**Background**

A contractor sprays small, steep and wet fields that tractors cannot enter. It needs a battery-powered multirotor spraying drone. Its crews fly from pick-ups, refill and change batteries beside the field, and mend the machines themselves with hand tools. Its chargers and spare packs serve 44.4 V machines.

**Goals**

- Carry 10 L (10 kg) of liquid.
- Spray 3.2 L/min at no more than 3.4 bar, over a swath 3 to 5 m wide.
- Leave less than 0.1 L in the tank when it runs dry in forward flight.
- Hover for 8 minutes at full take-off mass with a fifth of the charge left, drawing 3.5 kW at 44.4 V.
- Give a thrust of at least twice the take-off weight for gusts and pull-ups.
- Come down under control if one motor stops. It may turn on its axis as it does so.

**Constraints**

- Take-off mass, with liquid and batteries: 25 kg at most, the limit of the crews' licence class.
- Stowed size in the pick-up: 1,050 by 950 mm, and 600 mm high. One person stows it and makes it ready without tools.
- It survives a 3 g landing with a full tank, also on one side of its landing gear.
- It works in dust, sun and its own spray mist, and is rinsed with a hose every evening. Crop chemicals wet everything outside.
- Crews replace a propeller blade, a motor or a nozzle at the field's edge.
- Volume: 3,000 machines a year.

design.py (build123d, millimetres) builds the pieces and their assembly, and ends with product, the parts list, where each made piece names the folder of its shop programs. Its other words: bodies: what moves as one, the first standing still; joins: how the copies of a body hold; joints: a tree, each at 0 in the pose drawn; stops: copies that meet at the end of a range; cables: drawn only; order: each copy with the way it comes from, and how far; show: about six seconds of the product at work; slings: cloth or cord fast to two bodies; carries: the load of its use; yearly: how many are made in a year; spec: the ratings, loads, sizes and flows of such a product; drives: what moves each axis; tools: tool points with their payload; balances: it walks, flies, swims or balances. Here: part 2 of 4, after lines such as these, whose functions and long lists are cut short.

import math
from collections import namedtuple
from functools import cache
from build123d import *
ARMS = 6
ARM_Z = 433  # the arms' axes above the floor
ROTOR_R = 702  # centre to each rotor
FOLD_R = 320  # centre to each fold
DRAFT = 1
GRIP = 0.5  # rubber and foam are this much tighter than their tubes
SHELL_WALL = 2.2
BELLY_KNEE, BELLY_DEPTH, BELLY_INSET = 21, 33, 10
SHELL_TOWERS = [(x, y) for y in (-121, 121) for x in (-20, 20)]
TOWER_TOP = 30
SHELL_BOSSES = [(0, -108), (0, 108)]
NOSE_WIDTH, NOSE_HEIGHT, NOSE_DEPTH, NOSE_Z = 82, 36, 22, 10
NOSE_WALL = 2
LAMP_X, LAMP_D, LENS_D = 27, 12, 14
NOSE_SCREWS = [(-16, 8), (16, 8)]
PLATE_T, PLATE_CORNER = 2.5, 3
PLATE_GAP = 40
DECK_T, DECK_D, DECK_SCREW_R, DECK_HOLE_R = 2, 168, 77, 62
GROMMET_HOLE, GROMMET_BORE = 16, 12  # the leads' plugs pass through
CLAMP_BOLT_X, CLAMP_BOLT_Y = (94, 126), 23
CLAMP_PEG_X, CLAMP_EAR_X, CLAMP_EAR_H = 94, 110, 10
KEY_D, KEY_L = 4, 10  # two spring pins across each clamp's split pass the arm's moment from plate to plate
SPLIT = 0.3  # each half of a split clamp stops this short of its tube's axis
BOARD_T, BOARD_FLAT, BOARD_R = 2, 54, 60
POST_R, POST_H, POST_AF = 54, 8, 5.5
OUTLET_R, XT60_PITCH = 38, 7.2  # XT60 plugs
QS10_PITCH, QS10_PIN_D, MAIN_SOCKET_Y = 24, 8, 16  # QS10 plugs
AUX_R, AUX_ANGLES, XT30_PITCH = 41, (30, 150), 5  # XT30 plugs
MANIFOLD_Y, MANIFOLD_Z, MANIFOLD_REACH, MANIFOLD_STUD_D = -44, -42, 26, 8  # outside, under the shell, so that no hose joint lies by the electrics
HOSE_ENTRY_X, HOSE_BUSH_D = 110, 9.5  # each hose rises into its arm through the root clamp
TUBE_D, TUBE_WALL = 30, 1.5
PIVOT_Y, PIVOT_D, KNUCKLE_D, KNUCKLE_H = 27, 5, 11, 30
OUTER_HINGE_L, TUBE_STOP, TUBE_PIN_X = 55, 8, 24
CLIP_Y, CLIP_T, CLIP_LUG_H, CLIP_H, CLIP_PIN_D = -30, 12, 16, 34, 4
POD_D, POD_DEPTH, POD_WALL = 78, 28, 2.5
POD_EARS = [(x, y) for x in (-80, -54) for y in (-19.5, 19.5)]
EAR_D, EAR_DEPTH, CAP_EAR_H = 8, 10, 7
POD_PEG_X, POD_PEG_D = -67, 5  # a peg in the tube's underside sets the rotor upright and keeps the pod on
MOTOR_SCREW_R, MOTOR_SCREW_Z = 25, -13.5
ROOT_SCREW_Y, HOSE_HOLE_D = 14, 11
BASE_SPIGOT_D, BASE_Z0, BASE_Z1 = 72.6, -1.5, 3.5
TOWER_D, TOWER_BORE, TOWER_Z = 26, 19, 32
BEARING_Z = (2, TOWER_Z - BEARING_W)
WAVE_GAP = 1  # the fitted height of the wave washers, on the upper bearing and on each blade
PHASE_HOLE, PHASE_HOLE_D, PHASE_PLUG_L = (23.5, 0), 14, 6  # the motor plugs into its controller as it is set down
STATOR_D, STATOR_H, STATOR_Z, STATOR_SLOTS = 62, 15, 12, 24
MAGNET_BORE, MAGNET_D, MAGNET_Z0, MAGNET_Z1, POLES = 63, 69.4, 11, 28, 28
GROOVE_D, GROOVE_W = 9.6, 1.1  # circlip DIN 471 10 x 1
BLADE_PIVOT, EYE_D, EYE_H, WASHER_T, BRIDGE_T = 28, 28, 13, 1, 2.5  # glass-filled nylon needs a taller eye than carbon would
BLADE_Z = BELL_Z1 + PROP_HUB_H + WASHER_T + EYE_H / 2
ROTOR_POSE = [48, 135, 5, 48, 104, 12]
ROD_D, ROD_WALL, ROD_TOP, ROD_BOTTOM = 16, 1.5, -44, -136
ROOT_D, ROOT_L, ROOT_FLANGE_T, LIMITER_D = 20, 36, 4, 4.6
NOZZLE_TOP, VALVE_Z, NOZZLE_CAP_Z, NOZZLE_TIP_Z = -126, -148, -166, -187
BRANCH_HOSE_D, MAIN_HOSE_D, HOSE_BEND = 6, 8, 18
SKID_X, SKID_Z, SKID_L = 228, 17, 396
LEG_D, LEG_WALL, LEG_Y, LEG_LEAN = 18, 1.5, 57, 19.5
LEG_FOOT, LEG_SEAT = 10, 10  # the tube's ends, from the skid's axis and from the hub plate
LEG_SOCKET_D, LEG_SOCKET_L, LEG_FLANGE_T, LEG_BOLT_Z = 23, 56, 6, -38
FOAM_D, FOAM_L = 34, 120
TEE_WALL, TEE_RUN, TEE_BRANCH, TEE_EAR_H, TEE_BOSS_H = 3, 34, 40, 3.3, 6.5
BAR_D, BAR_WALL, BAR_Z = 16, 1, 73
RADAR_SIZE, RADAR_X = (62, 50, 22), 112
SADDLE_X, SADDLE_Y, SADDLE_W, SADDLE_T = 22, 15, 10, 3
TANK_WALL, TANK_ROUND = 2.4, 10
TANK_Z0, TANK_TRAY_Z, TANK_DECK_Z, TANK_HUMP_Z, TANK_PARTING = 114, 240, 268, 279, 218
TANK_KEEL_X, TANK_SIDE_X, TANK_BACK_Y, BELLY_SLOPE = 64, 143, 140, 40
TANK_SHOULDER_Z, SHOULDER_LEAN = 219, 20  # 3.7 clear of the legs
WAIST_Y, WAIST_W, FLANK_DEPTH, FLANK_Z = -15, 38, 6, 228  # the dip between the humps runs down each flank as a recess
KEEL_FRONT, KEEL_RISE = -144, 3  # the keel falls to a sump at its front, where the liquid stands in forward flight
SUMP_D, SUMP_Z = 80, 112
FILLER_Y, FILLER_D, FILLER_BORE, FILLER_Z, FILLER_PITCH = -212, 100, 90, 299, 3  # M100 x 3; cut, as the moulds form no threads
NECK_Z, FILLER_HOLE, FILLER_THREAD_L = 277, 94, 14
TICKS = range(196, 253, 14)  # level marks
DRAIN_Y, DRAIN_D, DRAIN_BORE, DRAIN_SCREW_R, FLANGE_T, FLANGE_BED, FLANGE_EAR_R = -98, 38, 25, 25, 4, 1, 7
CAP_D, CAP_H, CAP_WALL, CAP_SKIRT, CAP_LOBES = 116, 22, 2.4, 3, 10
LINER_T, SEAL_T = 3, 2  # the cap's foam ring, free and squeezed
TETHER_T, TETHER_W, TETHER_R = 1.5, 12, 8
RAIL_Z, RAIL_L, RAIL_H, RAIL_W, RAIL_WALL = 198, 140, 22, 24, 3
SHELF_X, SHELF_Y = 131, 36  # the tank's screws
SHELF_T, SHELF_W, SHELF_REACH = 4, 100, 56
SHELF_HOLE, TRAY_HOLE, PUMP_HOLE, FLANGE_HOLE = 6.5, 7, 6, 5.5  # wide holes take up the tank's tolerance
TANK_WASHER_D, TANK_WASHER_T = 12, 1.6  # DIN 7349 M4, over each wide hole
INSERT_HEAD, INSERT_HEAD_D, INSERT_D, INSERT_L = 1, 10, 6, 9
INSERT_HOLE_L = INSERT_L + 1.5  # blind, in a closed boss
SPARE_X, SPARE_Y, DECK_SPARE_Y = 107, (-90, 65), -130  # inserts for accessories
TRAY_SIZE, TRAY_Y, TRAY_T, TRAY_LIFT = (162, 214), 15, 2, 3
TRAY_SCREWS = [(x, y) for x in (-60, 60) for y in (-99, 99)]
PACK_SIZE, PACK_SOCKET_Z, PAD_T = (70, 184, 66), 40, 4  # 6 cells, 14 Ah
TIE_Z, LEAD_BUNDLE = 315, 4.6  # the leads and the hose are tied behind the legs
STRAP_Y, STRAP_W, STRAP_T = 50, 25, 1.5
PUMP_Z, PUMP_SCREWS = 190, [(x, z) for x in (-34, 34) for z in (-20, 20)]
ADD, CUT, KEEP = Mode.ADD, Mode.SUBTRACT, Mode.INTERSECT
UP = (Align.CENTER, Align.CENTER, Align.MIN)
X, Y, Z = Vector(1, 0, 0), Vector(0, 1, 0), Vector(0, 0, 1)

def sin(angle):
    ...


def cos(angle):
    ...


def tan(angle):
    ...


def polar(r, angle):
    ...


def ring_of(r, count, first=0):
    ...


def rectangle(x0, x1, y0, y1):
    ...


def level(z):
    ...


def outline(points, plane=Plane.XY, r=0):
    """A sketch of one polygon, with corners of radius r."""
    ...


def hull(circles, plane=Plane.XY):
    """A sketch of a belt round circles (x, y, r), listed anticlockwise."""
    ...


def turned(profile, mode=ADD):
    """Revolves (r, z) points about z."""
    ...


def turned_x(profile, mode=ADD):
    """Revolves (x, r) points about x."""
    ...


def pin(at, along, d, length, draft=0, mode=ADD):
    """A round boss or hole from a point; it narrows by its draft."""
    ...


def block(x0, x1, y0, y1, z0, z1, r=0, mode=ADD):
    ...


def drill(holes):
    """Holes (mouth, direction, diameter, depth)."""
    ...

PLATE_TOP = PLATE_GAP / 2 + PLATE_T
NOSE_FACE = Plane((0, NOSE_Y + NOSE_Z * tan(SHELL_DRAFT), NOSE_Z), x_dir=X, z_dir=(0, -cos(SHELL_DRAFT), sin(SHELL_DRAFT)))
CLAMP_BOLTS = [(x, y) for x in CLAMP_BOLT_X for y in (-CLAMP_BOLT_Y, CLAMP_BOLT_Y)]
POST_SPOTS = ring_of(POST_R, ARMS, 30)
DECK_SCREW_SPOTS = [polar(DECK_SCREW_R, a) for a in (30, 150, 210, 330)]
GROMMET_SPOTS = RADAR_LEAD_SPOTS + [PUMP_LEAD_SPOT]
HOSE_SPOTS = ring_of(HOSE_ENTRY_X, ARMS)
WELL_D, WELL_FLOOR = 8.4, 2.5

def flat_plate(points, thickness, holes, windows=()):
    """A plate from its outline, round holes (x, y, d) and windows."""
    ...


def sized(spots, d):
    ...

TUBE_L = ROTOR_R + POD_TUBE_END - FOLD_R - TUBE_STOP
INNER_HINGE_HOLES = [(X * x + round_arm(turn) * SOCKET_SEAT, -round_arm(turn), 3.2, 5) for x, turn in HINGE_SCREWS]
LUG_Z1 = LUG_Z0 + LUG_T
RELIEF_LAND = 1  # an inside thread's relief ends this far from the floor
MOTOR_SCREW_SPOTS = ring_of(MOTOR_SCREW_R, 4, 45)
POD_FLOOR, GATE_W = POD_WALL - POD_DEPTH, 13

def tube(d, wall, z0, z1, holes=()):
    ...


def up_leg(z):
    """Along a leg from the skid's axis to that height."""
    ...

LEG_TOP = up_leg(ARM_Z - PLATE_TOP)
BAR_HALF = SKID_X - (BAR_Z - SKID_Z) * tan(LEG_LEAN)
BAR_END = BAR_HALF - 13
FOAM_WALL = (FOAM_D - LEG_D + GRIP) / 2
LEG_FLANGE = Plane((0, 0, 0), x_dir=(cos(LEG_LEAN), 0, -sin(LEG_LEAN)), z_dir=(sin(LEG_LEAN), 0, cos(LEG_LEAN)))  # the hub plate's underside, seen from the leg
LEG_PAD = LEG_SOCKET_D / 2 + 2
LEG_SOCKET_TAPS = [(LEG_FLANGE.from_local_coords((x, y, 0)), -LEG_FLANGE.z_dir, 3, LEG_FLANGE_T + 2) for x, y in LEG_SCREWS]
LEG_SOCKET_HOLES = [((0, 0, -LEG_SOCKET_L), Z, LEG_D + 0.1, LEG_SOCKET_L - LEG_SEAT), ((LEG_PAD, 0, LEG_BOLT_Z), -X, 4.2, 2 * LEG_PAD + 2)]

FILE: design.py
def make_skid_sleeve():
    return tube(FOAM_D, FOAM_WALL, 0, FOAM_L)


def make_leg_socket(drilled=True):
    """About the leg's axis, from where this meets the hub plate."""
    with BuildPart() as socket:
        extrude(outline(rectangle(-15, 15, -19, 19), level(10), 4), 30, dir=-Z, taper=2)
        split(bisect_by=LEG_FLANGE.offset(-LEG_FLANGE_T), keep=Keep.TOP)
        pin((0, 0, 8), -Z, LEG_SOCKET_D + 1.6, LEG_SOCKET_L + 8, 0.8)
        extrude(outline(rectangle(0.15 - LEG_PAD, LEG_PAD - 0.15, -4, 4), level(LEG_BOLT_Z - 6)), 14 - LEG_BOLT_Z, taper=-0.8)  # pads for the cross bolt
        split(bisect_by=LEG_FLANGE, keep=Keep.BOTTOM)
        pin((0, 0, -LEG_SOCKET_L), Z, LEG_D - 0.5, LEG_SOCKET_L - LEG_SEAT, 0.8, CUT)
        pin((0, 0, 8), -Z, 15.5, LEG_SEAT + 8, 2, CUT)
        if drilled:
            drill(LEG_SOCKET_TAPS + LEG_SOCKET_HOLES)
            pin((0, 0, -LEG_SEAT), Z, LEG_D, 3, 59, CUT)  # the drill's point is the tube's seat
    return socket.part


Tee = namedtuple("Tee", "branch_d angle branch_stop ears holes")
CLEAR, PILOT = 3.2, 2.4  # for the 2.9 screws


def tee_ears(branch_d, angle):
    """The two screws beside a tee's branch."""
    return [tuple(Vector(22 + side * (branch_d / 2 + 5) / tan(angle), -side * (branch_d / 2 + 5)).rotate(Axis.Z, angle))[:2] for side in (1, -1)]


BEHIND_RUN = (0, -LEG_D / 2 - 5)
SKID_TEE = Tee(LEG_D, 90, LEG_FOOT, tee_ears(LEG_D, 90), (CLEAR, PILOT))
BAR_TEE_A = Tee(BAR_D, 90 - LEG_LEAN, BAR_HALF - BAR_END, tee_ears(BAR_D, 90 - LEG_LEAN) + [BEHIND_RUN], (CLEAR,) * 3)
BAR_TEE_B = Tee(BAR_D, 90 + LEG_LEAN, BAR_HALF - BAR_END, tee_ears(BAR_D, 90 + LEG_LEAN) + [BEHIND_RUN], (PILOT,) * 3)


def tee_bores(tee):
    """The room for both tubes."""
    way = Vector(polar(1, tee.angle))
    return [(X * -TEE_RUN, X, LEG_D, 2 * TEE_RUN), (way * tee.branch_stop, way, tee.branch_d, TEE_BRANCH), ((0, 0, 0), way, tee.branch_d - 3, TEE_BRANCH)]


def tee_half(tee, cross_holes=()):
    """Half a split tee: the run lies along x, the branch at an angle to it."""
    run_r, branch_r = LEG_D / 2 + TEE_WALL, tee.branch_d / 2 + TEE_WALL - 0.3
    with BuildPart() as half:
        turned_x([(-TEE_RUN / 2 - 0.3, 0), (-TEE_RUN / 2, run_r), (TEE_RUN / 2, run_r), (TEE_RUN / 2 + 0.3, 0)])
        revolve(Rot(0, 0, tee.angle) * outline([(0, 0), (0, branch_r), (TEE_BRANCH, branch_r), (TEE_BRANCH + 0.3, 0)]), Axis((0, 0, 0), polar(1, tee.angle)))
        extrude(hull([*((x, y, 4.5) for x, y in tee.ears[:2]), (*(tee.ears[2:] or [(0, 6)])[0], 4.4)]), TEE_EAR_H, taper=2)
        for x, y in tee.ears:
            pin((x, y, 0), Z, 7.2, TEE_BOSS_H, 2)
        split(bisect_by=level(SPLIT), keep=Keep.TOP)
        drill(tee_bores(tee))
        drill([*(((x, y, 0), Z, d, TEE_BOSS_H) for (x, y), d in zip(tee.ears, tee.holes)), *cross_holes])
    return half.part


def make_skid_tee():
    return tee_half(SKID_TEE, [((0, 0, 0), Z, 3.3, LEG_D)])


def make_bar_tee_a():
    return tee_half(BAR_TEE_A)


def make_bar_tee_b():
    return tee_half(BAR_TEE_B)


def saddle_arch(half):
    return [(-half - 0.3, 0), (half + 0.3, 0), (half, BAR_D / 2), (-half, BAR_D / 2)]


def make_radar_saddle():
    """Draws a radar's back, at z = 0, against the crossbar."""
    r = BAR_D / 2
    with BuildPart() as saddle:
        with BuildSketch(Plane.YZ):
            with Locations((0, r)):
                Circle(r + SADDLE_T)
            add(outline(saddle_arch(r + SADDLE_T)))
            add(outline(rectangle(-SADDLE_Y - 6, SADDLE_Y + 6, 0, SPLIT + SADDLE_T)))
            with Locations((0, r)):
                Circle(r, mode=CUT)
            add(outline(saddle_arch(r)), mode=CUT)
        extrude(amount=SADDLE_W / 2, both=True)
        extrude(outline(rectangle(-SADDLE_W / 2, SADDLE_W / 2, -SADDLE_Y - 5, SADDLE_Y + 5), level(SPLIT), 2), BAR_D + 4, taper=DRAFT, mode=KEEP)
        drill([((0, y, 0), Z, 3.3, 4) for y in (-SADDLE_Y, SADDLE_Y)])
    return saddle.part


# ---------------------------------------------------------------- tank

BELLY = Plane((TANK_KEEL_X, 0, TANK_Z0), x_dir=Y, z_dir=(sin(BELLY_SLOPE), 0, -cos(BELLY_SLOPE)))
CHEEK = Plane((62, -230, 0), x_dir=(cos(55), sin(55), 0), z_dir=(sin(55), -cos(55), 0))
SHOULDER = Plane((TANK_SIDE_X, 0, TANK_SHOULDER_Z), x_dir=Y, z_dir=(cos(SHOULDER_LEAN), 0, sin(SHOULDER_LEAN)))
TANK_HULL = [((0, KEEL_FRONT, TANK_Z0), (0, sin(KEEL_RISE), -cos(KEEL_RISE))), (BELLY.origin, BELLY.z_dir), ((0, KEEL_FRONT, TANK_Z0), (0, -sin(43), -cos(43))), ((TANK_KEEL_X, KEEL_FRONT, TANK_Z0), (0.64, -0.58, -0.51)),
             ((0, -278, 0), -Y), ((42, -263, 0), polar(1, -50)), (CHEEK.origin, CHEEK.z_dir), ((126, -138, 0), polar(1, -17)), ((TANK_SIDE_X, 0, 0), X),
             ((TANK_SIDE_X, 80, 0), polar(1, 26)), ((0, TANK_BACK_Y, 0), Y), ((0, TANK_BACK_Y, 146), (0, sin(45), -cos(45))),
             (SHOULDER.origin, SHOULDER.z_dir), ((0, 0, TANK_DECK_Z), Z)]
TANK_HUMPS = [(-138, -52), (20, 100)]  # from and to, along y
SHELF_SPOTS = [Location(Plane((side * SHELF_X, y, TANK_Z0 + (SHELF_X - TANK_KEEL_X) * tan(BELLY_SLOPE)), z_dir=(side * sin(BELLY_SLOPE), 0, -cos(BELLY_SLOPE)))) for side in (1, -1) for y in (-SHELF_Y, SHELF_Y)]
TRAY_SPOTS = [Pos(x, TRAY_Y + y, TANK_TRAY_Z) for x, y in TRAY_SCREWS]
PUMP_SPOTS = [Pos(x, TANK_BACK_Y, PUMP_Z + z) * Rot(-90, 0, 0) for x, z in PUMP_SCREWS]
DRAIN_SCREWS = ring_of(DRAIN_SCREW_R, 4, 45)
DRAIN_SPOTS = [Pos(x, DRAIN_Y + y, SUMP_Z) * Rot(180, 0, 0) for x, y in DRAIN_SCREWS]
SPARE_SPOTS = [Pos(x, y, TANK_HUMP_Z) for x in (-SPARE_X, SPARE_X) for y in SPARE_Y] + [Pos(0, DECK_SPARE_Y, TANK_DECK_Z)]
INSERT_SPOTS = SHELF_SPOTS + TRAY_SPOTS + PUMP_SPOTS + DRAIN_SPOTS + SPARE_SPOTS
TANK_HOLES = [((0, DRAIN_Y, SUMP_Z), Z, DRAIN_BORE, 5)]


def pebble(facets, wall, twins=True, r=TANK_ROUND):
    """The body within these facets with all edges rounded, less a wall."""
    core = Solid.make_box(1000, 1000, 1000, Plane((-500, -500, -300)))
    for at, normal in facets:
        at, normal = Vector(at), Vector(normal).normalized()
        for side in (1, -1) if twins and abs(normal.X) > 0.001 else (1,):
            flip = lambda v: Vector(side * v.X, v.Y, v.Z)
            core = core.split(Plane(flip(at - normal * r), z_dir=flip(normal)), Keep.BOTTOM)
    return core.offset_3d(None, r - wall, kind=Kind.ARC)


@cache
def insert_room(wall=0.0):
    """An insert's blind hole, or with a wall the boss round it."""
    with BuildPart() as room:
        if wall:
            pin((0, 0, 0), -Z, INSERT_D + 1.4 + 2 * wall, INSERT_HOLE_L + wall, 3)
            fillet(room.edges().sort_by(Axis.Z)[0], wall)
        else:
            pin((0, 0, 0), -Z, INSERT_D, INSERT_HOLE_L)
    return room.part


def tank_body(wall=0.0):
    """The outside of the tank, or with a wall the room in it."""
    r = FILLER_D / 2 + 0.5 - 0.6 * wall
    tray = [((0, 0, TANK_TRAY_Z), -Z), ((0, 0, 400), Z), ((84, 0, TANK_TRAY_Z), (cos(15), 0, -sin(15))), ((0, -94, TANK_TRAY_Z), (0, -cos(30), -sin(30))), ((0, 300, 0), Y)]
    waist = [((0, 0, TANK_TRAY_Z + 12), -Z), ((0, 0, 400), Z), ((300, 0, 0), X), *(((0, WAIST_Y + end * WAIST_W / 2, TANK_TRAY_Z + 12), (0, end * cos(45), -sin(45))) for end in (1, -1))]
    floor = SHOULDER.from_local_coords((0, (FLANK_Z - TANK_SHOULDER_Z) / cos(SHOULDER_LEAN), 0)) - X * FLANK_DEPTH
    flank = [(floor, -SHOULDER.z_dir), (floor, (-sin(30), 0, -cos(30))), ((0, 0, 300), Z), ((160, 0, 0), X), *((floor + Y * (WAIST_Y + end * WAIST_W / 2), (-0.6, end * 0.7, -0.4)) for end in (1, -1))]
    rim, low = SUMP_D / 2 - wall * tan(22.5), SUMP_Z + wall
    sump = Solid.revolve(outline([(0, low), (rim, low), (rim + 14, low + 14), (0, low + 14)], Plane.XZ), 360, Axis.Z)
    with BuildPart() as body:
        add(pebble(TANK_HULL, wall))
        for side in (1, -1):
            for y0, y1 in TANK_HUMPS:
                hump = [((0, 0, TANK_HUMP_Z), Z), ((0, 0, TANK_TRAY_Z + 2), -Z), ((side * 119, 0, TANK_HUMP_Z), (side * cos(22), 0, sin(22))), ((side * 88, 0, TANK_DECK_Z), (-side * cos(40), 0, sin(40))),
                        ((0, y0 + 24, TANK_HUMP_Z), (0, -cos(50), sin(50))), ((0, y1 - 14, TANK_HUMP_Z), (0, cos(40), sin(40))), ((side * 122, 0, 0), X * side), ((0, y0 + 6, 0), -Y), ((0, y1 + 2, 0), Y)]
                add(pebble(hump, wall, twins=False, r=8))
        add(pebble(tray, -wall, r=6), mode=CUT)  # the batteries' recess
        add(pebble(waist, -wall, r=6), mode=CUT)  # the dip between the humps
        recess = pebble(flank, -wall, twins=False, r=4)
        add([recess, recess.mirror(Plane.YZ)], mode=CUT)
        add(Pos(0, DRAIN_Y) * sump.fillet(TANK_ROUND - wall, [sump.edges().filter_by(GeomType.CIRCLE).sort_by(Axis.Z)[0]]))
        add([spot * insert_room(wall) for spot in INSERT_SPOTS], mode=CUT)
        add(Pos(0, FILLER_Y) * Solid.revolve(outline([(0, TANK_DECK_Z - 6 - wall), (r + 7, TANK_DECK_Z - 6 - wall), (r + 3, NECK_Z - 3 - wall), (r, NECK_Z - wall), (0, NECK_Z - wall)], Plane.XZ), 360, Axis.Z))
        if not wall:
            for z in TICKS:
                extrude(outline(rectangle(48 if z in (TICKS[0], TICKS[-1]) else 60, 82, z - 1, z + 1), CHEEK), -0.4, mode=CUT)
    return body.part


def make_tank():
    """10.3 litres, pierced only by the filler and the outlet; without baffles"""
    with BuildPart() as tank:
        add(tank_body())
        add(tank_body(TANK_WALL), mode=CUT)
        drill([*TANK_HOLES, ((0, FILLER_Y, NECK_Z), -Z, FILLER_HOLE, 5)])
    return tank.part


CAP_TOP = SEAL_T + CAP_WALL  # above the neck's rim
CAP_BOSS_D, CAP_BOSS_H, BREATHER_D = 26, 3, 10
NECK_WAIST_D, NECK_WAIST_Z = 97, NECK_Z - FILLER_Z + TETHER_T + 1  # keeps the tether's ring


def make_filler_neck():
    """Spin-welded into the tank; z = 0 is its rim."""
    r, foot = FILLER_D / 2, NECK_Z - FILLER_Z
    with BuildPart() as neck:
        turned([(FILLER_BORE / 2, 0), (r - 1.2, 0), (r - 0.1, -1), (r + 0.12, NECK_WAIST_Z), (NECK_WAIST_D / 2 + 0.05, NECK_WAIST_Z), (NECK_WAIST_D / 2, foot),
                (FILLER_HOLE / 2, foot), (FILLER_HOLE / 2, foot - TANK_WALL), (FILLER_BORE / 2 + 0.3, foot - TANK_WALL)])
    return neck.part


def make_filler_cap(threaded=True):
    """Lobed screw cap with spokes and a boss for the breather; z = 0 is the neck's rim."""
    r, bore, core, low = CAP_D / 2, FILLER_D / 2, (FILLER_D - FILLER_PITCH) / 2, CAP_TOP - CAP_H
    skirt, boss = bore + CAP_SKIRT, CAP_TOP + CAP_BOSS_H
    with BuildPart() as cap:
        turned([(0, boss), (CAP_BOSS_D / 2, boss), (CAP_BOSS_D / 2 + 0.5, CAP_TOP), (45, CAP_TOP), (46, CAP_TOP + 1.5), (bore - 0.5, CAP_TOP + 1.5), (skirt, CAP_TOP - 1), (skirt + 0.4, low), (0, low)])
        for k in range(CAP_LOBES):  # grips, cored from below
            turn = Rot(0, 0, 360 * (k + 0.5) / CAP_LOBES)
            extrude(turn * outline([(bore, -13), (r, -7), (r, 7), (bore, 13)], level(low)), CAP_H - 3, taper=2)
            extrude(turn * outline([(skirt, -8.4), (r - 1.9, -6), (r - 1.9, 6), (skirt, 8.4)], level(low)), CAP_H - 5, taper=1.5, mode=CUT)
        turned([(0, low), (bore + 0.7, low), (bore + 0.4, 1 - FILLER_THREAD_L), (core - 0.1, 2.5 - FILLER_THREAD_L), (core - 0.3, SEAL_T), (CAP_BOSS_D / 2 - 2, SEAL_T), (CAP_BOSS_D / 2 - 2.3, boss - CAP_WALL), (0, boss - CAP_WALL)], CUT)
        for k in range(5):  # spokes
            extrude(Rot(0, 0, 72 * k + 90) * outline(rectangle(12, 46.5, -2.5, 2.5), level(CAP_TOP)), 1.2, taper=10)
        pin((0, 0, boss - CAP_WALL), Z, BREATHER_D + 0.5, CAP_WALL, 2, CUT)
        if threaded:
            pin((0, 0, low), Z, FILLER_D, SEAL_T - RELIEF_LAND - low, mode=CUT)
    return cap.part


TETHER_LOW, TETHER_HIGH = NECK_Z + 0.5, FILLER_Z + CAP_TOP + CAP_BOSS_H
TETHER_REACH, TETHER_RING, TETHER_EYE = 60, (NECK_WAIST_D + 0.8, FILLER_D + 12), (13.4, 22)


def make_tether():
    """A flat strap, bent round from a ring on the neck to an eye that swivels under the breather's head."""
    rise, t = TETHER_HIGH - TETHER_LOW, TETHER_T
    with BuildPart() as tether:
        with BuildSketch(Plane.YZ):
            add(outline(rectangle(-TETHER_REACH - TETHER_R - t, 30, 0, rise + t), r=TETHER_R + t))
            add(outline(rectangle(-TETHER_REACH - TETHER_R, 40, t, rise), r=TETHER_R), mode=CUT)
            add(outline(rectangle(0, 50, -1, rise + 5)), mode=CUT)
        extrude(amount=TETHER_W / 2, both=True)
        for z, (bore, d) in ((0, TETHER_RING), (rise, TETHER_EYE)):
            pin((0, 0, z), Z, d, t)
            pin((0, 0, z), Z, bore, t, mode=CUT)
    return tether.part


PORT_D, PORT_PITCH, PORT_L = 13.16, 1.337, 9  # G1/4
PORT_TAPS = [((0, 0, -PORT_L), Z, PORT_D, PORT_L + 3)]


def make_outlet_flange(drilled=True):
    """Presses the strainer's rim under the tank, and takes the G1/4 elbow; z = 0 lies on the inserts' heads."""
    with BuildPart() as flange:
        extrude(hull([(x, y, FLANGE_EAR_R) for x, y in DRAIN_SCREWS]), FLANGE_T, dir=-Z, taper=2)
        pin((0, 0, 0), -Z, 20, PORT_L, 1.5)
        for angle in (0, 90):  # ribs
            extrude(Rot(0, 0, angle) * outline([(-22, 0), (22, 0), (21.8, -FLANGE_T), (9, 1 - PORT_L), (-9, 1 - PORT_L), (-21.8, -FLANGE_T)], Plane.XZ), 1, both=True)
        pin((0, 0, 0), -Z, 11.5, PORT_L, 1, CUT)
        pin((0, 0, 0), -Z, DRAIN_D + 1.2, FLANGE_BED, 5, CUT)
        drill([((x, y, 0), -Z, FLANGE_HOLE, FLANGE_T) for x, y in DRAIN_SCREWS])
        if drilled:
            drill(PORT_TAPS)
    return flange.part


RAIL = Pos(SKID_X, 0, SKID_Z) * Rot(0, -LEG_LEAN, 0) * Pos(0, 0, up_leg(RAIL_Z))
SHELF = Plane(RAIL.inverse() * Location(Plane(SHELF_SPOTS[0].position + Y * SHELF_Y, BELLY.x_dir, BELLY.z_dir)))  # the tank's belly, seen from the rail
RAIL_HOLES = ([((RAIL_W / 2, y, 0), -X, 4.2, RAIL_W + 2) for y in (-LEG_Y, LEG_Y)]
              + [(SHELF.from_local_coords((y, 0, SHELF_T)), -SHELF.z_dir, SHELF_HOLE, SHELF_T + 2) for y in (-SHELF_Y, SHELF_Y)])


def make_tank_rail(drilled=True):
    """Slides on two legs, along z; the tank's belly lies on its shelf, and the inserts' heads in a groove."""
    w, h = RAIL_W / 2, RAIL_H / 2
    with BuildPart() as rail:
        extrude(outline(rectangle(-SHELF_REACH, -w + 2, -SHELF_W / 2, SHELF_W / 2), level(0), 1.5), 40, dir=-Z, taper=DRAFT)
        split(bisect_by=SHELF, keep=Keep.TOP)
        split(bisect_by=SHELF.offset(SHELF_T), keep=Keep.BOTTOM)
        extrude(outline([(-6.5, INSERT_HEAD), (6.5, INSERT_HEAD), (8.5, -INSERT_HEAD), (-8.5, -INSERT_HEAD)], Plane(SHELF.origin, SHELF.y_dir, SHELF.x_dir)), SHELF_W, both=True, mode=CUT)
        extrude(outline(rectangle(-w, w, -RAIL_L / 2, RAIL_L / 2), r=w - 2), h, both=True, taper=0.6)
        for y0, y1 in ((-LEG_Y, -16), (-13, 13), (16, LEG_Y)):  # cells between the ribs
            cell = outline(rectangle(RAIL_WALL - w, w - RAIL_WALL, y0, y1), r=2) - [Pos(0, y) * Face(Wire.make_circle(w)) for y in (-LEG_Y, LEG_Y)]
            extrude(cell.fillet_2d(1, [corner for corner in cell.vertices() if abs(corner.Y) > 40]), h, both=True, taper=-0.7, mode=CUT)
        for y in (-LEG_Y, LEG_Y):
            for side in (1, -1):
                pin((0, y, 0), Z * side, LEG_D + 0.1, h, -0.7, CUT)
        if drilled:
            drill(RAIL_HOLES)
    return rail.part


PACKS_HALF = PACK_SIZE[0] + PAD_T / 2
TRAY_SLOTS = [row for side in (1, -1) for row in (((side * 12, -80), (side * 52, -60), 4, 11, (0, 14)),  # from, to, width, count, step
                                                  ((side * (PACKS_HALF + 1.5), -STRAP_Y - 14), (side * (PACKS_HALF + 1.5), 14 - STRAP_Y), 4, 3, (0, STRAP_Y)))]
TRAY_SLOTS += [((0, -STRAP_Y - 14), (0, 14 - STRAP_Y), 4, 3, (0, STRAP_Y))]
TRAY = (rectangle(-TRAY_SIZE[0] / 2, TRAY_SIZE[0] / 2, -TRAY_SIZE[1] / 2, TRAY_SIZE[1] / 2), TRAY_T, sized(TRAY_SCREWS, TRAY_HOLE))


def make_battery_plate():
    with BuildPart() as plate:
        add(flat_plate(*TRAY))
        extrude([Pos(Vector(step) * n) * hull([(*a, w / 2), (*b, w / 2)]) for a, b, w, count, step in TRAY_SLOTS for n in range(count)], TRAY_T, mode=CUT)
    return plate.part


# ---------------------------------------------------------------- bought parts

CAP_HEADS = {3: (5.5, 2.5), 4: (7, 3), 5: (8.5, 4)}  # ISO 4762: head, key
BUTTON_HEADS = {3: (5.7, 1.65, 2), 4: (7.6, 2.2, 2.5)}  # ISO 7380: head, its height, key
LOCK_NUTS = {3: (5.5, 2.4, 4), 4: (7, 3.2, 5), 5: (8, 4.7, 6.2)}  # ISO 10511: across flats, hexagon's height, height


def hexagon(across, z):
    return outline(ring_of(across / 2 / cos(30), 6), level(z))


@cache
def make_cap_screw(d, length):
    head, key = CAP_HEADS[d]
    with BuildPart() as screw:
        turned([(0, -length), (0.38 * d, -length), (d / 2, 0.12 * d - length), (d / 2, 0), (head / 2, 0), (head / 2, 0.9 * d), (head / 2 - 0.08 * d, d), (0, d)])
        extrude(hexagon(key, d), -0.55 * d, mode=CUT)
    return screw.part


@cache
def make_button_screw(d, length):
    head, high, key = BUTTON_HEADS[d]
    with BuildPart() as screw:
        turned([(0, -length), (0.38 * d, -length), (d / 2, 0.12 * d - length), (d / 2, 0), (head / 2, 0), (head / 2, 0.15 * high), (0.42 * head, 0.55 * high), (0.24 * head, high), (0, high)])
        extrude(hexagon(key, high), -0.7 * high, mode=CUT)
    return screw.part

@cache
def make_tapping_screw(length):
    with BuildPart() as screw:
        turned([(0, -length), (0.3, -length), (1.45, 2.3 - length), (1.45, 0), (2.75, 0), (2.75, 1.4), (1.8, 2.4), (0, 2.4)])
        block(-1.4, 1.4, -0.3, 0.3, 1, 3, mode=CUT)
        block(-0.3, 0.3, -1.4, 1.4, 1, 3, mode=CUT)
    return screw.part


@cache
def make_lock_nut(d):
    across, body, high = LOCK_NUTS[d]
    with BuildPart() as nut:
        extrude(hexagon(across, 0), body)
        pin((0, 0, body), Z, 0.94 * across, high - body, 14)
        pin((0, 0, 0), Z, d, high, mode=CUT)
    return nut.part


def make_ring(bore, d, high):
    return tube(d, (d - bore) / 2, 0, high)


def make_hexagon_nut(d, across, high):
    with BuildPart() as nut:
        extrude(hexagon(across, 0), high)
        pin((0, 0, 0), Z, d, high, mode=CUT)
    return nut.part


def make_wave_washer(bore, d, t):
    """Drawn 0.2 into what it presses on; free, it is 2 high."""
    rise = WAVE_GAP + 0.2
    waves = [(x, (rise - t) * (n % 2)) for n, x in enumerate((bore + d) / 4 * step for step in (-2, -1, 0, 1, 2))]
    low, high = (Edge.make_spline([Vector(x, z + up) for x, z in waves], tangents=[X] * len(waves)) for up in (0, t))
    with BuildPart() as washer:
        extrude(Plane.XZ * Face(Wire([low, Edge.make_line(low @ 1, high @ 1), high, Edge.make_line(high @ 0, low @ 0)])), d, both=True)
        turned(rectangle(bore / 2, d / 2, -1, 2), KEEP)
    return washer.part


def make_board_post():
    with BuildPart() as standoff:
        Cylinder(0.59 * POST_AF, POST_H, align=UP)
        chamfer(standoff.edges().filter_by(GeomType.CIRCLE), 0.08 * POST_AF)
        with BuildSketch():
            RegularPolygon(POST_AF / 2, 6, major_radius=False, rotation=30)
        extrude(amount=POST_H, mode=KEEP)
        pin((0, 0, 0), Z, 3, POST_H, mode=CUT)
    return standoff.part


def make_press_nut():
    with BuildPart() as nut:
        turned([(1.5, -0.9), (2.1, -0.9), (2.1, 0), (3.15, 0), (3.15, 1.5), (1.5, 1.5)])
    return nut.part


def make_tank_insert():
    """M4, with its head on z = 0; without the knurl, which melts 0.2 into the boss all round"""
    r = INSERT_D / 2 + 0.02
    with BuildPart() as nut:
        turned([(2, -INSERT_L), (r - 0.4, -INSERT_L), (r, 1 - INSERT_L), (r, 0), (INSERT_HEAD_D / 2, 0), (INSERT_HEAD_D / 2, INSERT_HEAD), (2, INSERT_HEAD)])
    return nut.part


def make_spring_pin(d, length):
    with BuildPart() as dowel:
        turned([(0.3 * d, 0), (0.4 * d, 0), (d / 2, 0.2 * d), (d / 2, length - 0.2 * d), (0.4 * d, length), (0.3 * d, length)])
        block(0, d, -0.06 * d, 0.06 * d, 0, length, mode=CUT)
    return dowel.part


def make_grommet():
    """Its groove takes the bottom plate, which lies on z = 0."""
    r, bore = GROMMET_HOLE / 2, GROMMET_BORE / 2
    with BuildPart() as grommet:
        turned([(bore, -1.5), (r + 1, -1.5), (r + 1.5, 0), (r, 0), (r, PLATE_T), (r + 1.5, PLATE_T), (r + 1, PLATE_T + 1.5), (bore, PLATE_T + 1.5)])
    return grommet.part


def make_hose_bush():
    """Lines a hose's way through the bottom plate, the clamp and the arm's wall."""
    r, bore = (HOSE_BUSH_D + GRIP) / 2, BRANCH_HOSE_D / 2
    with BuildPart() as bush:
        turned([(bore + 0.5, -1.5), (r + 1.5, -1.5), (r + 1.5, 0), (r, 0), (r, 7), (r - 0.7, 8), (bore + 0.5, 8), (bore, 6), (bore, 0)])
    return bush.part


def make_circlip():
    with BuildPart() as clip:
        with BuildSketch():
            with Locations((0, 0.36)):
                Circle(GROOVE_D / 2 + 1.44)
            add(outline(rectangle(-4.2, 4.2, -7.5, -3), r=1))
            Circle(GROOVE_D / 2, mode=CUT)
            add(outline(rectangle(-1.2, 1.2, -9, 0)), mode=CUT)
            with Locations((-2.7, -6), (2.7, -6)):
                Circle(0.75, mode=CUT)
        extrude(amount=1)
    return clip.part


def make_outer_tube():
    """Along z from the fold."""
    return tube(TUBE_D, TUBE_WALL, TUBE_STOP, TUBE_STOP + TUBE_L, [((0, TUBE_D / 2, TUBE_PIN_X), -Y, 3, 3), ((TUBE_D / 2, 0, ROTOR_R + POD_PEG_X - FOLD_R), -X, POD_PEG_D, 3)])


def make_stator():
    with BuildPart() as stator:
        turned(rectangle(TOWER_D / 2 + 0.02, 20, STATOR_Z, STATOR_Z + STATOR_H))
        turned(rectangle(28, STATOR_D / 2, STATOR_Z, STATOR_Z + STATOR_H))
        coil = extrude(outline([(19.5, -2.3), (28.6, -3.4), (28.6, 3.4), (19.5, 2.3)], level(STATOR_Z - 3.5)), STATOR_H + 7, mode=Mode.PRIVATE)
        with PolarLocations(0, STATOR_SLOTS):
            add(coil)
    return stator.part


def make_magnet_ring():
    with BuildPart() as ring:
        turned(rectangle(MAGNET_BORE / 2, MAGNET_D / 2, MAGNET_Z0, MAGNET_Z1))
        with PolarLocations(MAGNET_BORE / 2, POLES):
            Box(3.6, 1.4, 2 * MAGNET_Z1 + 2, mode=CUT)  # gaps between the magnets
    return ring.part


ESC_TOP = POD_FLOOR + 12


def phase_nose(less=0.0):
    """The three-cornered outline that lets the phase plug in one way."""
    return hull([(PHASE_HOLE[0] + x, PHASE_HOLE[1] + y, 2.8 - less) for x, y in ring_of(3.2, 3, 180)], level(ESC_TOP))


def make_speed_controller():
    with BuildPart() as unit:
        with BuildSketch(level(POD_FLOOR)):
            Circle(30.5)
            with Locations(*MOTOR_SCREW_SPOTS):
                Circle(6.6, mode=CUT)
            with Locations((0, ROOT_SCREW_Y), (0, -ROOT_SCREW_Y)):
                Circle(4.5, mode=CUT)
            add(outline(rectangle(-40, 7, -6, 6), r=4), mode=CUT)
        extrude(amount=ESC_TOP - POD_FLOOR)
        extrude(phase_nose(), -PHASE_PLUG_L, mode=CUT)
    return unit.part


def make_phase_plug():
    """Stands through the motor's base, with its three solder cups under the winding."""
    with BuildPart() as plug:
        pin((*PHASE_HOLE, ESC_TOP), Z, PHASE_HOLE_D - 0.1, BASE_Z1 - ESC_TOP)
        pin((*PHASE_HOLE, BASE_Z1), Z, PHASE_HOLE_D + 2, 1.5)
        extrude(phase_nose(-0.02), 0.5 - PHASE_PLUG_L)
    return plug.part


NOZZLE_INLET_Z = NOZZLE_TOP + 4


def make_nozzle_body():
    """With its strainer, and an anti-drip valve that points along -x."""
    with BuildPart() as body:
        turned([(2, NOZZLE_CAP_Z - 9), (8, NOZZLE_CAP_Z - 9), (8, NOZZLE_CAP_Z), (9, NOZZLE_CAP_Z), (8, NOZZLE_CAP_Z + 3), (8, ROD_BOTTOM - 4), (6.5, ROD_BOTTOM - 4), (6.5, ROD_BOTTOM - 1.5), (7.5, ROD_BOTTOM - 1.5),
                (7.5, ROD_BOTTOM), (5.5, ROD_BOTTOM), (5.5, NOZZLE_INLET_Z), (3.1, NOZZLE_INLET_Z), (3.1, ROD_BOTTOM), (2, ROD_BOTTOM)])
        valve = [(-5, 0), (-5, 6), (-12, 7), (-12, 12), (-24, 12), (-26, 10), (-26, 6), (-33, 5), (-34, 3), (-34, 0)]
        add(Pos(0, 0, VALVE_Z) * Solid.revolve(outline(valve), 360, Axis.X))
    return body.part


def make_nozzle_nut():
    """Captive on the body, which it draws against the rod's end: the hose is pushed in first, in the open, and isn't twisted."""
    with BuildPart() as nut:
        turned([(6.6, ROD_BOTTOM - 3.5), (9, ROD_BOTTOM - 3.5), (10, ROD_BOTTOM - 2.5), (10, NOZZLE_TOP - 1), (9, NOZZLE_TOP), (ROD_D / 2, NOZZLE_TOP), (ROD_D / 2, ROD_BOTTOM - 1.5), (6.6, ROD_BOTTOM - 1.5)])
        with PolarLocations(9.7, 12):
            pin((0, 0, NOZZLE_TOP - 2), -Z, 1.6, 9)
    return nut.part


def make_nozzle_tip():
    with BuildPart() as tip:
        turned([(8, NOZZLE_CAP_Z), (10, NOZZLE_CAP_Z), (11, NOZZLE_CAP_Z - 2), (11, NOZZLE_TIP_Z + 8), (6.5, NOZZLE_TIP_Z + 5), (5.5, NOZZLE_TIP_Z), (0.5, NOZZLE_TIP_Z), (0.5, NOZZLE_TIP_Z + 3), (2, NOZZLE_TIP_Z + 5),
                (2, NOZZLE_CAP_Z - 9), (8, NOZZLE_CAP_Z - 9)])
        with PolarLocations(11, 8):
            pin((0, 0, NOZZLE_CAP_Z - 3), -Z, 2.4, 9)
        extrude(outline([(-1, NOZZLE_TIP_Z), (1, NOZZLE_TIP_Z), (0, NOZZLE_TIP_Z + 2.5)], Plane.XZ), 8, both=True, mode=CUT)  # the fan's slit
    return tip.part


MANIFOLD_INLET_Z, MANIFOLD_STUD_Z = MANIFOLD_Z - 22, 8.5 - BELLY_DEPTH


def make_manifold():
    """Hangs under the lower shell on a solid stud."""
    with BuildPart() as manifold:
        turned([(0, MANIFOLD_INLET_Z), (7, MANIFOLD_INLET_Z), (7, MANIFOLD_Z - 8), (13, MANIFOLD_Z - 7), (13, -BELLY_DEPTH), (MANIFOLD_STUD_D / 2, -BELLY_DEPTH), (MANIFOLD_STUD_D / 2, MANIFOLD_STUD_Z), (0, MANIFOLD_STUD_Z)])
        for at in ring_of(1, ARMS):
            pin((0, 0, MANIFOLD_Z), at, 11.5, MANIFOLD_REACH)
        for at in ring_of(1, ARMS):
            pin(Vector(at) * 12 + Z * MANIFOLD_Z, at, BRANCH_HOSE_D + 0.2, MANIFOLD_REACH, mode=CUT)
            pin(Z * MANIFOLD_Z, at, 4, MANIFOLD_REACH, mode=CUT)
        pin((0, 0, MANIFOLD_INLET_Z), Z, MAIN_HOSE_D + 0.2, 16, mode=CUT)
        pin((0, 0, MANIFOLD_INLET_Z), Z, 6, MANIFOLD_Z - MANIFOLD_INLET_Z + 3, mode=CUT)
    return manifold.part


QS10, XT60, XT30, SIGNAL, SEALED = (46, 21, 28), (15.6, 8.2, 16), (10.2, 5.2, 10), (8, 4.4, 8), (10, 6, 12)  # wide, thick, long


def keyed(size, z, less=0.0):
    """The one-way outline of a connector."""
    w, t = size[0] / 2 - less, size[1] / 2 - less
    return outline([(-w, -t), (w - 0.6 * t, -t), (w, -0.4 * t), (w, 0.4 * t), (w - 0.6 * t, t), (-w, t)], level(z))


def port(size, mouth, wide, out):
    """The place of a socket that is sunk in a face."""
    return Location(Plane(mouth, wide, out)) * Pos(0, 0, -size[2])


def sink(size, places):
    extrude([place * keyed(size, size[2], 0.9) for place in places], -0.45 * size[2], mode=CUT)


def make_socket(size):
    with BuildPart() as socket:
        extrude(keyed(size, 0), size[2])
        sink(size, [Pos()])
    return socket.part


def make_plug(size):
    """In its socket's coordinates."""
    with BuildPart() as plug:
        extrude(keyed(size, size[2]), 0.7 * size[2])
        extrude(keyed(size, size[2], 0.88), -0.45 * size[2])
    return plug.part


FLIGHT_UNIT, POWER_UNIT, RADIO_UNIT, GNSS_UNIT = (40, 54, 16), (26, 44, 14), (26, 44, 12), (48, 14)
FLIGHT_Y, SIDE_UNIT_X, GNSS_Y = -6, 41, -95
THROTTLE_R, PORT_SPACING = 13, 8.8
THROTTLE_PORTS = [Pos(0, -FLIGHT_Y) * Rot(0, 0, 360 * k / ARMS) * port(SIGNAL, (THROTTLE_R, 0, FLIGHT_UNIT[2]), Y, Z) for k in range(ARMS)]
FRONT_PORTS, REAR_PORTS = ([port(SIGNAL, ((n - 1.5) * PORT_SPACING, end * FLIGHT_UNIT[1] / 2, FLIGHT_UNIT[2] / 2), X, Y * end) for n in range(4)] for end in (-1, 1))
FLIGHT_PORTS = THROTTLE_PORTS + FRONT_PORTS + REAR_PORTS


def make_module(size, ports=()):
    with BuildPart() as unit:
        block(-size[0] / 2, size[0] / 2, -size[1] / 2, size[1] / 2, 0, size[2], 3)
        chamfer(unit.faces().sort_by(Axis.Z)[-1].edges(), 1)
        if ports:
            sink(SIGNAL, ports)
    return unit.part


def make_antenna():
    d, high = GNSS_UNIT
    with BuildPart() as unit:
        turned([(0, 0), (d / 2, 0), (d / 2, high - 6), (d / 2 - 6, high), (0, high)])
    return unit.part


CAMERA_BACK, LAMP_BACK = 9, 13


def make_camera():
    with BuildPart() as camera:
        block(-9.5, 9.5, -9.5, 9.5, CAMERA_BACK, NOSE_DEPTH - NOSE_WALL, 2)
        turned([(0, CAMERA_BACK), (LENS_D / 2 - 0.1, CAMERA_BACK), (LENS_D / 2 - 0.1, NOSE_DEPTH + 2), (5, NOSE_DEPTH + 2), (4.5, NOSE_DEPTH + 1), (0, NOSE_DEPTH + 2)])
    return camera.part


def make_lamp():
    with BuildPart() as lamp:
        turned([(0, LAMP_BACK), (LAMP_D / 2, LAMP_BACK), (LAMP_D / 2, NOSE_DEPTH), (7, NOSE_DEPTH), (7, NOSE_DEPTH + 1), (4, NOSE_DEPTH + 2.5), (0, NOSE_DEPTH + 3)])
    return lamp.part


RADAR_TAPS = [(x, y) for x in (-SADDLE_X, SADDLE_X) for y in (-SADDLE_Y, SADDLE_Y)]
RADAR_PORT = port(SEALED, (0, 17, 0), X, Z)


def make_radar():
    """Its back lies on z = 0, and it looks along -z."""
    w, h, deep = RADAR_SIZE
    with BuildPart() as radar:
        block(-w / 2, w / 2, -h / 2, h / 2, -7, 0, 5)
        extrude(outline(rectangle(2 - w / 2, w / 2 - 2, 1 - h / 2, h / 2 - 1), level(-7), 6), deep - 7, dir=-Z, taper=4)
        fillet(radar.faces().sort_by(Axis.Z)[0].edges(), 3)
        drill([((x, y, 0), -Z, 3, 6.5) for x, y in RADAR_TAPS])
        sink(SEALED, [RADAR_PORT])
    return radar.part


def make_skid_plug():
    r = LEG_D / 2 - LEG_WALL + GRIP / 2
    with BuildPart() as plug:
        turned([(0, -2), (r - 2, -2), (r - 2, -14), (r - 0.7, -14), (r, -13), (r, 0), (LEG_D / 2, 0), (LEG_D / 2, 1.5), (LEG_D / 2 - 1, 2.5), (0, 2.5)])
    return plug.part


PUMP_AXIS, PUMP_FOOT_T, PUMP_PORT_X, PUMP_PORT_Z, PUMP_PORT_L, PUMP_TOP = 31, 3, 47, -38, 20, 46
METER_L = 46
PUMP_PORT, METER_PORT = port(SEALED, (30, PUMP_AXIS, 37), Y, X), port(SEALED, (-19, 1, 21), Y, -X)


def make_pump():
    """Its foot lies on y = 0; motor above, head below, an elbow on each port."""
    with BuildPart() as pump:
        extrude(outline(rectangle(-41, 41, -27, 27), Plane.XZ, 5), -PUMP_FOOT_T)
        block(-16, 16, 0, PUMP_AXIS, -20, 24)
        add(Pos(0, PUMP_AXIS) * Solid.revolve(outline([(0, -16), (26, -16), (26, PUMP_TOP - 2), (24, PUMP_TOP), (0, PUMP_TOP)], Plane.XZ), 360, Axis.Z))
        block(-28, 28, PUMP_AXIS - 27, PUMP_AXIS + 27, -50, -14, 10)
        block(-13, 13, PUMP_AXIS - 16, PUMP_AXIS + 16, -60, -50, 4)  # pressure switch
        block(20, 30, PUMP_AXIS - 7, PUMP_AXIS + 7, 32, 42)
        sink(SEALED, [PUMP_PORT])
        pin((-PUMP_PORT_X - 8, PUMP_AXIS, PUMP_PORT_Z), X, 15, 2 * PUMP_PORT_X + 16)
        for side, bore in ((1, MAIN_HOSE_D + 0.2), (-1, PORT_D)):
            pin((side * PUMP_PORT_X, PUMP_AXIS, PUMP_PORT_Z), -Z * side, 17, PUMP_PORT_L)
            pin((side * PUMP_PORT_X, PUMP_AXIS, PUMP_PORT_Z - side * PUMP_PORT_L), Z * side, bore, 12, mode=CUT)
        drill([((x, 0, z), Y, PUMP_HOLE, PUMP_FOOT_T) for x, z in PUMP_SCREWS])
        drill([((0, PUMP_AXIS, z), Z, d, deep) for z, d, deep in ((-26, 24, 12), (-14, 8.06, 54), (-0.1, 42, 30.2))])
        pin((0, PUMP_AXIS, 40), Z, 8.06, 6, mode=CUT)
    return pump.part


def make_pump_rotor():
    with BuildPart() as rotor:
        pin((0, PUMP_AXIS, -24), Z, 8, 68)
        pin((0, PUMP_AXIS, 0), Z, 40, 30)
        pin((1.5, PUMP_AXIS, -24), Z, 19, 7)  # eccentric
    return rotor.part


def make_flow_meter():
    with BuildPart() as meter:
        turned([(0, -8), (PORT_D / 2, -8), (PORT_D / 2, 0), (8.5, 0), (8.5, 6), (7.5, 6), (7.5, METER_L), (0, METER_L)])
        pin((-3, -8, 21), Y, 26, 18)
        block(-19, -10, -6, 8, 17, 25)
        sink(SEALED, [METER_PORT])
        pin((0, 0, -8), Z, 6, METER_L, mode=CUT)
        pin((0, 0, METER_L), -Z, MAIN_HOSE_D + 0.2, 14, mode=CUT)
    return meter.part


ELBOW_AXIS, ELBOW_REACH = 15.5, 23.5


def make_elbow():
    with BuildPart() as elbow:
        extrude(hexagon(16, 0), 5.5)
        turned([(0, -7), (PORT_D / 2 - 0.8, -7), (PORT_D / 2, -6.2), (PORT_D / 2, 0), (7.4, 0), (7.4, ELBOW_AXIS + 5), (5, ELBOW_AXIS + 7.5), (0, ELBOW_AXIS + 7.5)])
        pin((0, 0, ELBOW_AXIS), X, 14, ELBOW_REACH - 2.5)
        pin((0, 0, ELBOW_AXIS), X, 12, ELBOW_REACH)
        drill([((0, 0, -7), Z, 5.6, ELBOW_AXIS + 9), ((0, 0, ELBOW_AXIS), X, 5, 9), ((5, 0, ELBOW_AXIS), X, MAIN_HOSE_D + 0.2, ELBOW_REACH)])
    return elbow.part


def make_breather():
    """Its shoulder seals on the cap, at z = 0."""
    top = TETHER_T + 0.4
    with BuildPart() as breather:
        turned([(0, -7), (BREATHER_D / 2, -7), (BREATHER_D / 2, 0), (6.5, 0), (6.5, top), (12, top), (12, top + 2.5), (11, top + 3.5), (1, top + 3.5), (1, top + 1), (0, top + 1)])
    return breather.part


def make_limiter():
    """Lets a screw pull tight through the rod root's silicone, which it squeezes by an eighth."""
    with BuildPart() as sleeve:
        turned([(1.6, 0), (3.5, 0), (3.5, 0.5), (LIMITER_D / 2, 0.5), (LIMITER_D / 2, ROOT_FLANGE_T), (1.6, ROOT_FLANGE_T)])
    return sleeve.part


def make_cable_tie(bundle):
    """Round a leg, with a bundle of that diameter on its +y side."""
    band = lambda by: hull([(0, 0, LEG_D / 2 + by), (0, (LEG_D + bundle) / 2, bundle / 2 + by)])
    with BuildPart() as tie:
        extrude(band(1), 1.8, both=True)
        block(-2.5, 2.5, LEG_D / 2 + bundle, LEG_D / 2 + bundle + 4, -3, 3, 0.5)
        extrude(band(0), 3, both=True, mode=CUT)
    return tie.part


def make_strainer():
    """A mesh thimble on a rubber rim, whose bead the flange squeezes by a fifth."""
    bead, r, neck = 1.25 * (INSERT_HEAD + FLANGE_BED) - FLANGE_BED, DRAIN_D / 2, (DRAIN_BORE + GRIP) / 2
    with BuildPart() as strainer:
        turned([(10.5, -FLANGE_BED), (r, -FLANGE_BED), (r, bead), (r - 2.5, bead), (r - 3, 0.6), (neck, 0.6), (neck, 3.5), (11.3, 4), (10.5, 30), (0, 30), (0, 29), (9.5, 29)])
        for k in range(3):
            extrude(outline(rectangle(-2.5, 2.5, 4.5, 26), Plane.XZ.rotated((0, 0, 60 * k))), 13, both=True, mode=CUT)
    return strainer.part


PACK_SOCKET = port(QS10, (0, PACK_SIZE[1] / 2, PACK_SOCKET_Z), X, Y)


def make_battery():
    w, long, high = PACK_SIZE
    with BuildPart() as pack:
        Box(w, long, high, align=UP)
        fillet(pack.edges(), 4)
        sink(QS10, [PACK_SOCKET])
    return pack.part


def make_pack_pad():
    """Between the packs, which swell."""
    with BuildPart() as pad:
        block(-PAD_T / 2, PAD_T / 2, 6 - PACK_SIZE[1] / 2, PACK_SIZE[1] / 2 - 6, 5, PACK_SIZE[2] - 5)
    return pad.part


def make_strap():
    """Round both packs and through the plate, whose top is z = 0."""
    w, high = PACKS_HALF, PACK_SIZE[2]
    with BuildPart() as strap:
        extrude(outline(rectangle(-w - STRAP_T, w + STRAP_T, -TRAY_T - STRAP_T, high + STRAP_T), Plane.XZ, 2), STRAP_W / 2, both=True)
        extrude(outline(rectangle(-w, w, -TRAY_T, high), Plane.XZ, 0.5), STRAP_W / 2, both=True, mode=CUT)
    return strap.part


# ---------------------------------------------------------------- places

FLIP, ALONG_X = Rot(180, 0, 0), Rot(0, 90, 0)
HUB = Pos(0, 0, ARM_Z)
ARM_AT = [HUB * Rot(0, 0, 360 * k / ARMS) for k in range(ARMS)]
FOLD_AT = [arm * Pos(FOLD_R, 0) for arm in ARM_AT]
POD_AT = [arm * Pos(ROTOR_R, 0) for arm in ARM_AT]
ROTOR_AT = [Pos(pod.position) * Rot(0, 0, pose) for pod, pose in zip(POD_AT, ROTOR_POSE)]
BLADE_AT = [rotor * Rot(0, 0, turn) * Pos(BLADE_PIVOT, 0, BLADE_Z) for rotor in ROTOR_AT for turn in (0, 180)]
NOSE = HUB * Location(NOSE_FACE)
BOARD = HUB * Pos(0, 0, POST_H - PLATE_GAP / 2)
DECK_TOP = HUB * Pos(0, 0, PLATE_TOP + DECK_T)
ARM_SOCKET_AT = [BOARD * Rot(0, 0, 360 * k / ARMS) * Location(Plane((OUTLET_R, 0, BOARD_T + XT60[1] / 2), Y, X)) for k in range(ARMS)]
AUX_SOCKET_AT = [BOARD * Rot(0, 0, a) * Pos(AUX_R, 0, BOARD_T) * Rot(0, 0, 90) for a in AUX_ANGLES]
FLIGHT = DECK_TOP * Pos(0, FLIGHT_Y)
MANIFOLD = HUB * Pos(0, MANIFOLD_Y)
MAIN_SOCKET_AT = BOARD * Pos(0, MAIN_SOCKET_Y) * FLIP
SIDE_AT = [Rot(0, 0, turn) * Pos(SKID_X, 0, SKID_Z) * Rot(0, -LEG_LEAN, 0) for turn in (0, 180)]  # z runs up the legs
LEG_AT = [side * Pos(0, y) for side in SIDE_AT for y in (-LEG_Y, LEG_Y)]
LEG_SOCKET_AT = [leg * Pos(0, 0, LEG_TOP) for leg in LEG_AT]
RAIL_AT = [side * Pos(0, 0, up_leg(RAIL_Z)) for side in SIDE_AT]
SKID_AT = [side * Rot(90, 0, 0) for side in SIDE_AT]
SKID_END_AT = [skid * turn * Pos(0, 0, SKID_L / 2) for skid in SKID_AT for turn in (Rot(), FLIP)]
TEE_AT = [leg * Location(Plane((0, 0, 0), Y, X)) for leg in LEG_AT]
BAR_TEE_A_AT = [Location(Plane((s * BAR_HALF, -LEG_Y, BAR_Z), (-s * sin(LEG_LEAN), 0, cos(LEG_LEAN)), -Y * s)) for s in (1, -1)]
BAR_TEE_B_AT = [tee * Rot(0, 180, 0) for tee in BAR_TEE_A_AT]
RADAR_AT = [Pos(-RADAR_X, -LEG_Y, BAR_Z) * Rot(-90, 0, 180) * Pos(0, 0, -BAR_D / 2), Pos(RADAR_X, -LEG_Y, BAR_Z - BAR_D / 2)]
FILLER = Pos(0, FILLER_Y, FILLER_Z)
DRAIN = Pos(0, DRAIN_Y, SUMP_Z - INSERT_HEAD)
ELBOW = DRAIN * Pos(0, 0, -PORT_L) * Rot(0, 0, 30) * FLIP
PUMP = Pos(0, TANK_BACK_Y + INSERT_HEAD, PUMP_Z)
METER = PUMP * Pos(-PUMP_PORT_X, PUMP_AXIS, PUMP_PORT_Z + PUMP_PORT_L)
TRAY_TOP = Pos(0, TRAY_Y, TANK_TRAY_Z + TRAY_LIFT + TRAY_T)
PACK_AT = [TRAY_TOP * Pos(x, 0) for x in (PACKS_HALF - PACK_SIZE[0] / 2, PACK_SIZE[0] / 2 - PACKS_HALF)]


def each(frames, *places):
    return [frame * place for frame in frames for place in places]


def spots(points, z, turn=Rot()):
    return [Pos(x, y, z) * turn for x, y in points]


def facing(at, out):
    return Location(Plane(at, z_dir=out))


LIMITER_AT = each(POD_AT, *spots([(0, -ROOT_SCREW_Y), (0, ROOT_SCREW_Y)], -POD_DEPTH - ROOT_FLANGE_T))
PACK_PLUG_AT = each(PACK_AT, PACK_SOCKET)
SIGNAL_PLUG_AT = each([FLIGHT], *FLIGHT_PORTS)
SEALED_PLUG_AT = each(RADAR_AT, RADAR_PORT) + [PUMP * PUMP_PORT, METER * METER_PORT]
TANK_WASHER_AT = [each(inserts, Pos(0, 0, seat)) for inserts, seat in ((SHELF_SPOTS, SHELF_T), (DRAIN_SPOTS, INSERT_HEAD + FLANGE_T), (PUMP_SPOTS, INSERT_HEAD + PUMP_FOOT_T), (TRAY_SPOTS, TRAY_LIFT + TRAY_T))]
TANK_SCREW_AT, FLANGE_SCREW_AT, PUMP_SCREW_AT, PLATE_SCREW_AT = (each(washers, Pos(0, 0, TANK_WASHER_T)) for washers in TANK_WASHER_AT)
TIES = [(1, -1, 270), (1, -1, 130), (-1, -1, 270), (-1, -1, 130), (1, 1, TIE_Z), (-1, 1, TIE_Z)]  # side, front or rear leg, height
TIE_AT = [Pos(side * SKID_X, rear * LEG_Y, SKID_Z) * Rot(0, -side * LEG_LEAN, 0) * Pos(0, 0, up_leg(z)) for side, rear, z in TIES]
PLACES = {
    "Canopy": [HUB], "Lower shell": [HUB], "Nose housing": [NOSE], "Camera": [NOSE], "Lamp": each([NOSE], Pos(-LAMP_X, 0), Pos(LAMP_X, 0)),
    "Nose screw": each([NOSE], *spots(NOSE_SCREWS, -SHELL_WALL, FLIP)),
    "Canopy screw": each([HUB], *spots(SHELL_TOWERS, TOWER_TOP - WELL_FLOOR, FLIP)),
    "Shell screw": each([HUB], *spots(SHELL_BOSSES, -PLATE_GAP / 2)),
    "Top plate": [HUB * Pos(0, 0, PLATE_GAP / 2)], "Bottom plate": [HUB * Pos(0, 0, -PLATE_TOP)], "Deck": [HUB * Pos(0, 0, PLATE_TOP)],
    "Press nut": each([HUB], *spots(DECK_SCREW_SPOTS, PLATE_GAP / 2, FLIP)), "Deck screw": each([DECK_TOP], *spots(DECK_SCREW_SPOTS, 0)),
    "Root clamp": each(ARM_AT, FLIP, Rot()), "Clamp pin": each(ARM_AT, *spots(CLAMP_BOLTS[:2], -KEY_L / 2, Rot(0, 0, 90))),
    "Grommet": each([HUB], *spots(GROMMET_SPOTS, -PLATE_TOP)), "Hose bush": each([HUB], *spots(HOSE_SPOTS, -PLATE_TOP)),
    "Clamp screw": each(each(ARM_AT, FLIP, Rot()), Pos(CLAMP_EAR_X, CLAMP_BOLT_Y, CLAMP_EAR_H)), "Root screw": each(each(ARM_AT, FLIP) + ARM_AT, *spots(CLAMP_BOLTS, PLATE_TOP)),
    "Power board": [BOARD], "Board post": each([HUB], *spots(POST_SPOTS, -PLATE_GAP / 2)),
    "Post screw": each([HUB], *spots(POST_SPOTS, -PLATE_TOP, FLIP)), "Board screw": each([BOARD], *spots(POST_SPOTS, BOARD_T)),
    "Arm socket": ARM_SOCKET_AT, "Arm plug": ARM_SOCKET_AT, "Auxiliary socket": AUX_SOCKET_AT, "Auxiliary plug": AUX_SOCKET_AT, "Main socket": [MAIN_SOCKET_AT], "Main plug": [MAIN_SOCKET_AT],
    "Manifold": [MANIFOLD], "Manifold nut": [MANIFOLD * Pos(0, 0, SHELL_WALL - BELLY_DEPTH)], "Signal plug": SIGNAL_PLUG_AT, "Sealed plug": SEALED_PLUG_AT,
    "Flight controller": [FLIGHT], "Power module": [DECK_TOP * Pos(SIDE_UNIT_X, FLIGHT_Y)], "Receiver": [DECK_TOP * Pos(-SIDE_UNIT_X, FLIGHT_Y)], "Antenna": [DECK_TOP * Pos(0, GNSS_Y)],
    "Inner arm": ARM_AT, "Inner hinge": FOLD_AT, "Outer hinge": FOLD_AT, "Outer tube": each(FOLD_AT, ALONG_X), "Lock sleeve": each(FOLD_AT, ALONG_X),
    "Hinge screw": each(FOLD_AT, *(facing(at, -way) for at, way, _, _ in INNER_HINGE_HOLES)),
    "Tube pin": each(FOLD_AT, facing((TUBE_PIN_X, TUBE_D / 2 - TUBE_WALL - 0.2, 0), Y)),
    "Pivot washer": each(FOLD_AT, Pos(0, PIVOT_Y, LUG_Z1), Pos(0, PIVOT_Y, -LUG_Z1) * FLIP),
    "Pivot bolt": each(FOLD_AT, Pos(0, PIVOT_Y, LUG_Z1 + 1)), "Pivot nut": each(FOLD_AT, Pos(0, PIVOT_Y, -LUG_Z1 - 1) * FLIP),
    "Folding clip": each(FOLD_AT, Pos(0, CLIP_Y)), "Clip bolt": each(FOLD_AT, Pos(0, CLIP_Y, CLIP_H / 2)), "Clip nut": each(FOLD_AT, Pos(0, CLIP_Y, -CLIP_H / 2) * FLIP),
    "Pod": POD_AT, "Pod cap": POD_AT, "Pod screw": each(POD_AT, *spots(POD_EARS, CAP_EAR_H)), "Speed controller": POD_AT,
    "Motor base": POD_AT, "Phase plug": POD_AT, "Stator": POD_AT, "Motor screw": each(POD_AT, *spots(MOTOR_SCREW_SPOTS, MOTOR_SCREW_Z, FLIP)),
    "Bearing outer ring": each(POD_AT, *(Pos(0, 0, z) for z in BEARING_Z)), "Bearing inner ring": each(POD_AT, *(Pos(0, 0, z) for z in BEARING_Z)),
    "Motor bell": ROTOR_AT, "Magnet ring": ROTOR_AT, "Motor shaft": ROTOR_AT, "Circlip": each(ROTOR_AT, Pos(0, 0, BEARING_Z[0] - 1)), "Preload washer": each(ROTOR_AT, Pos(0, 0, TOWER_Z)),
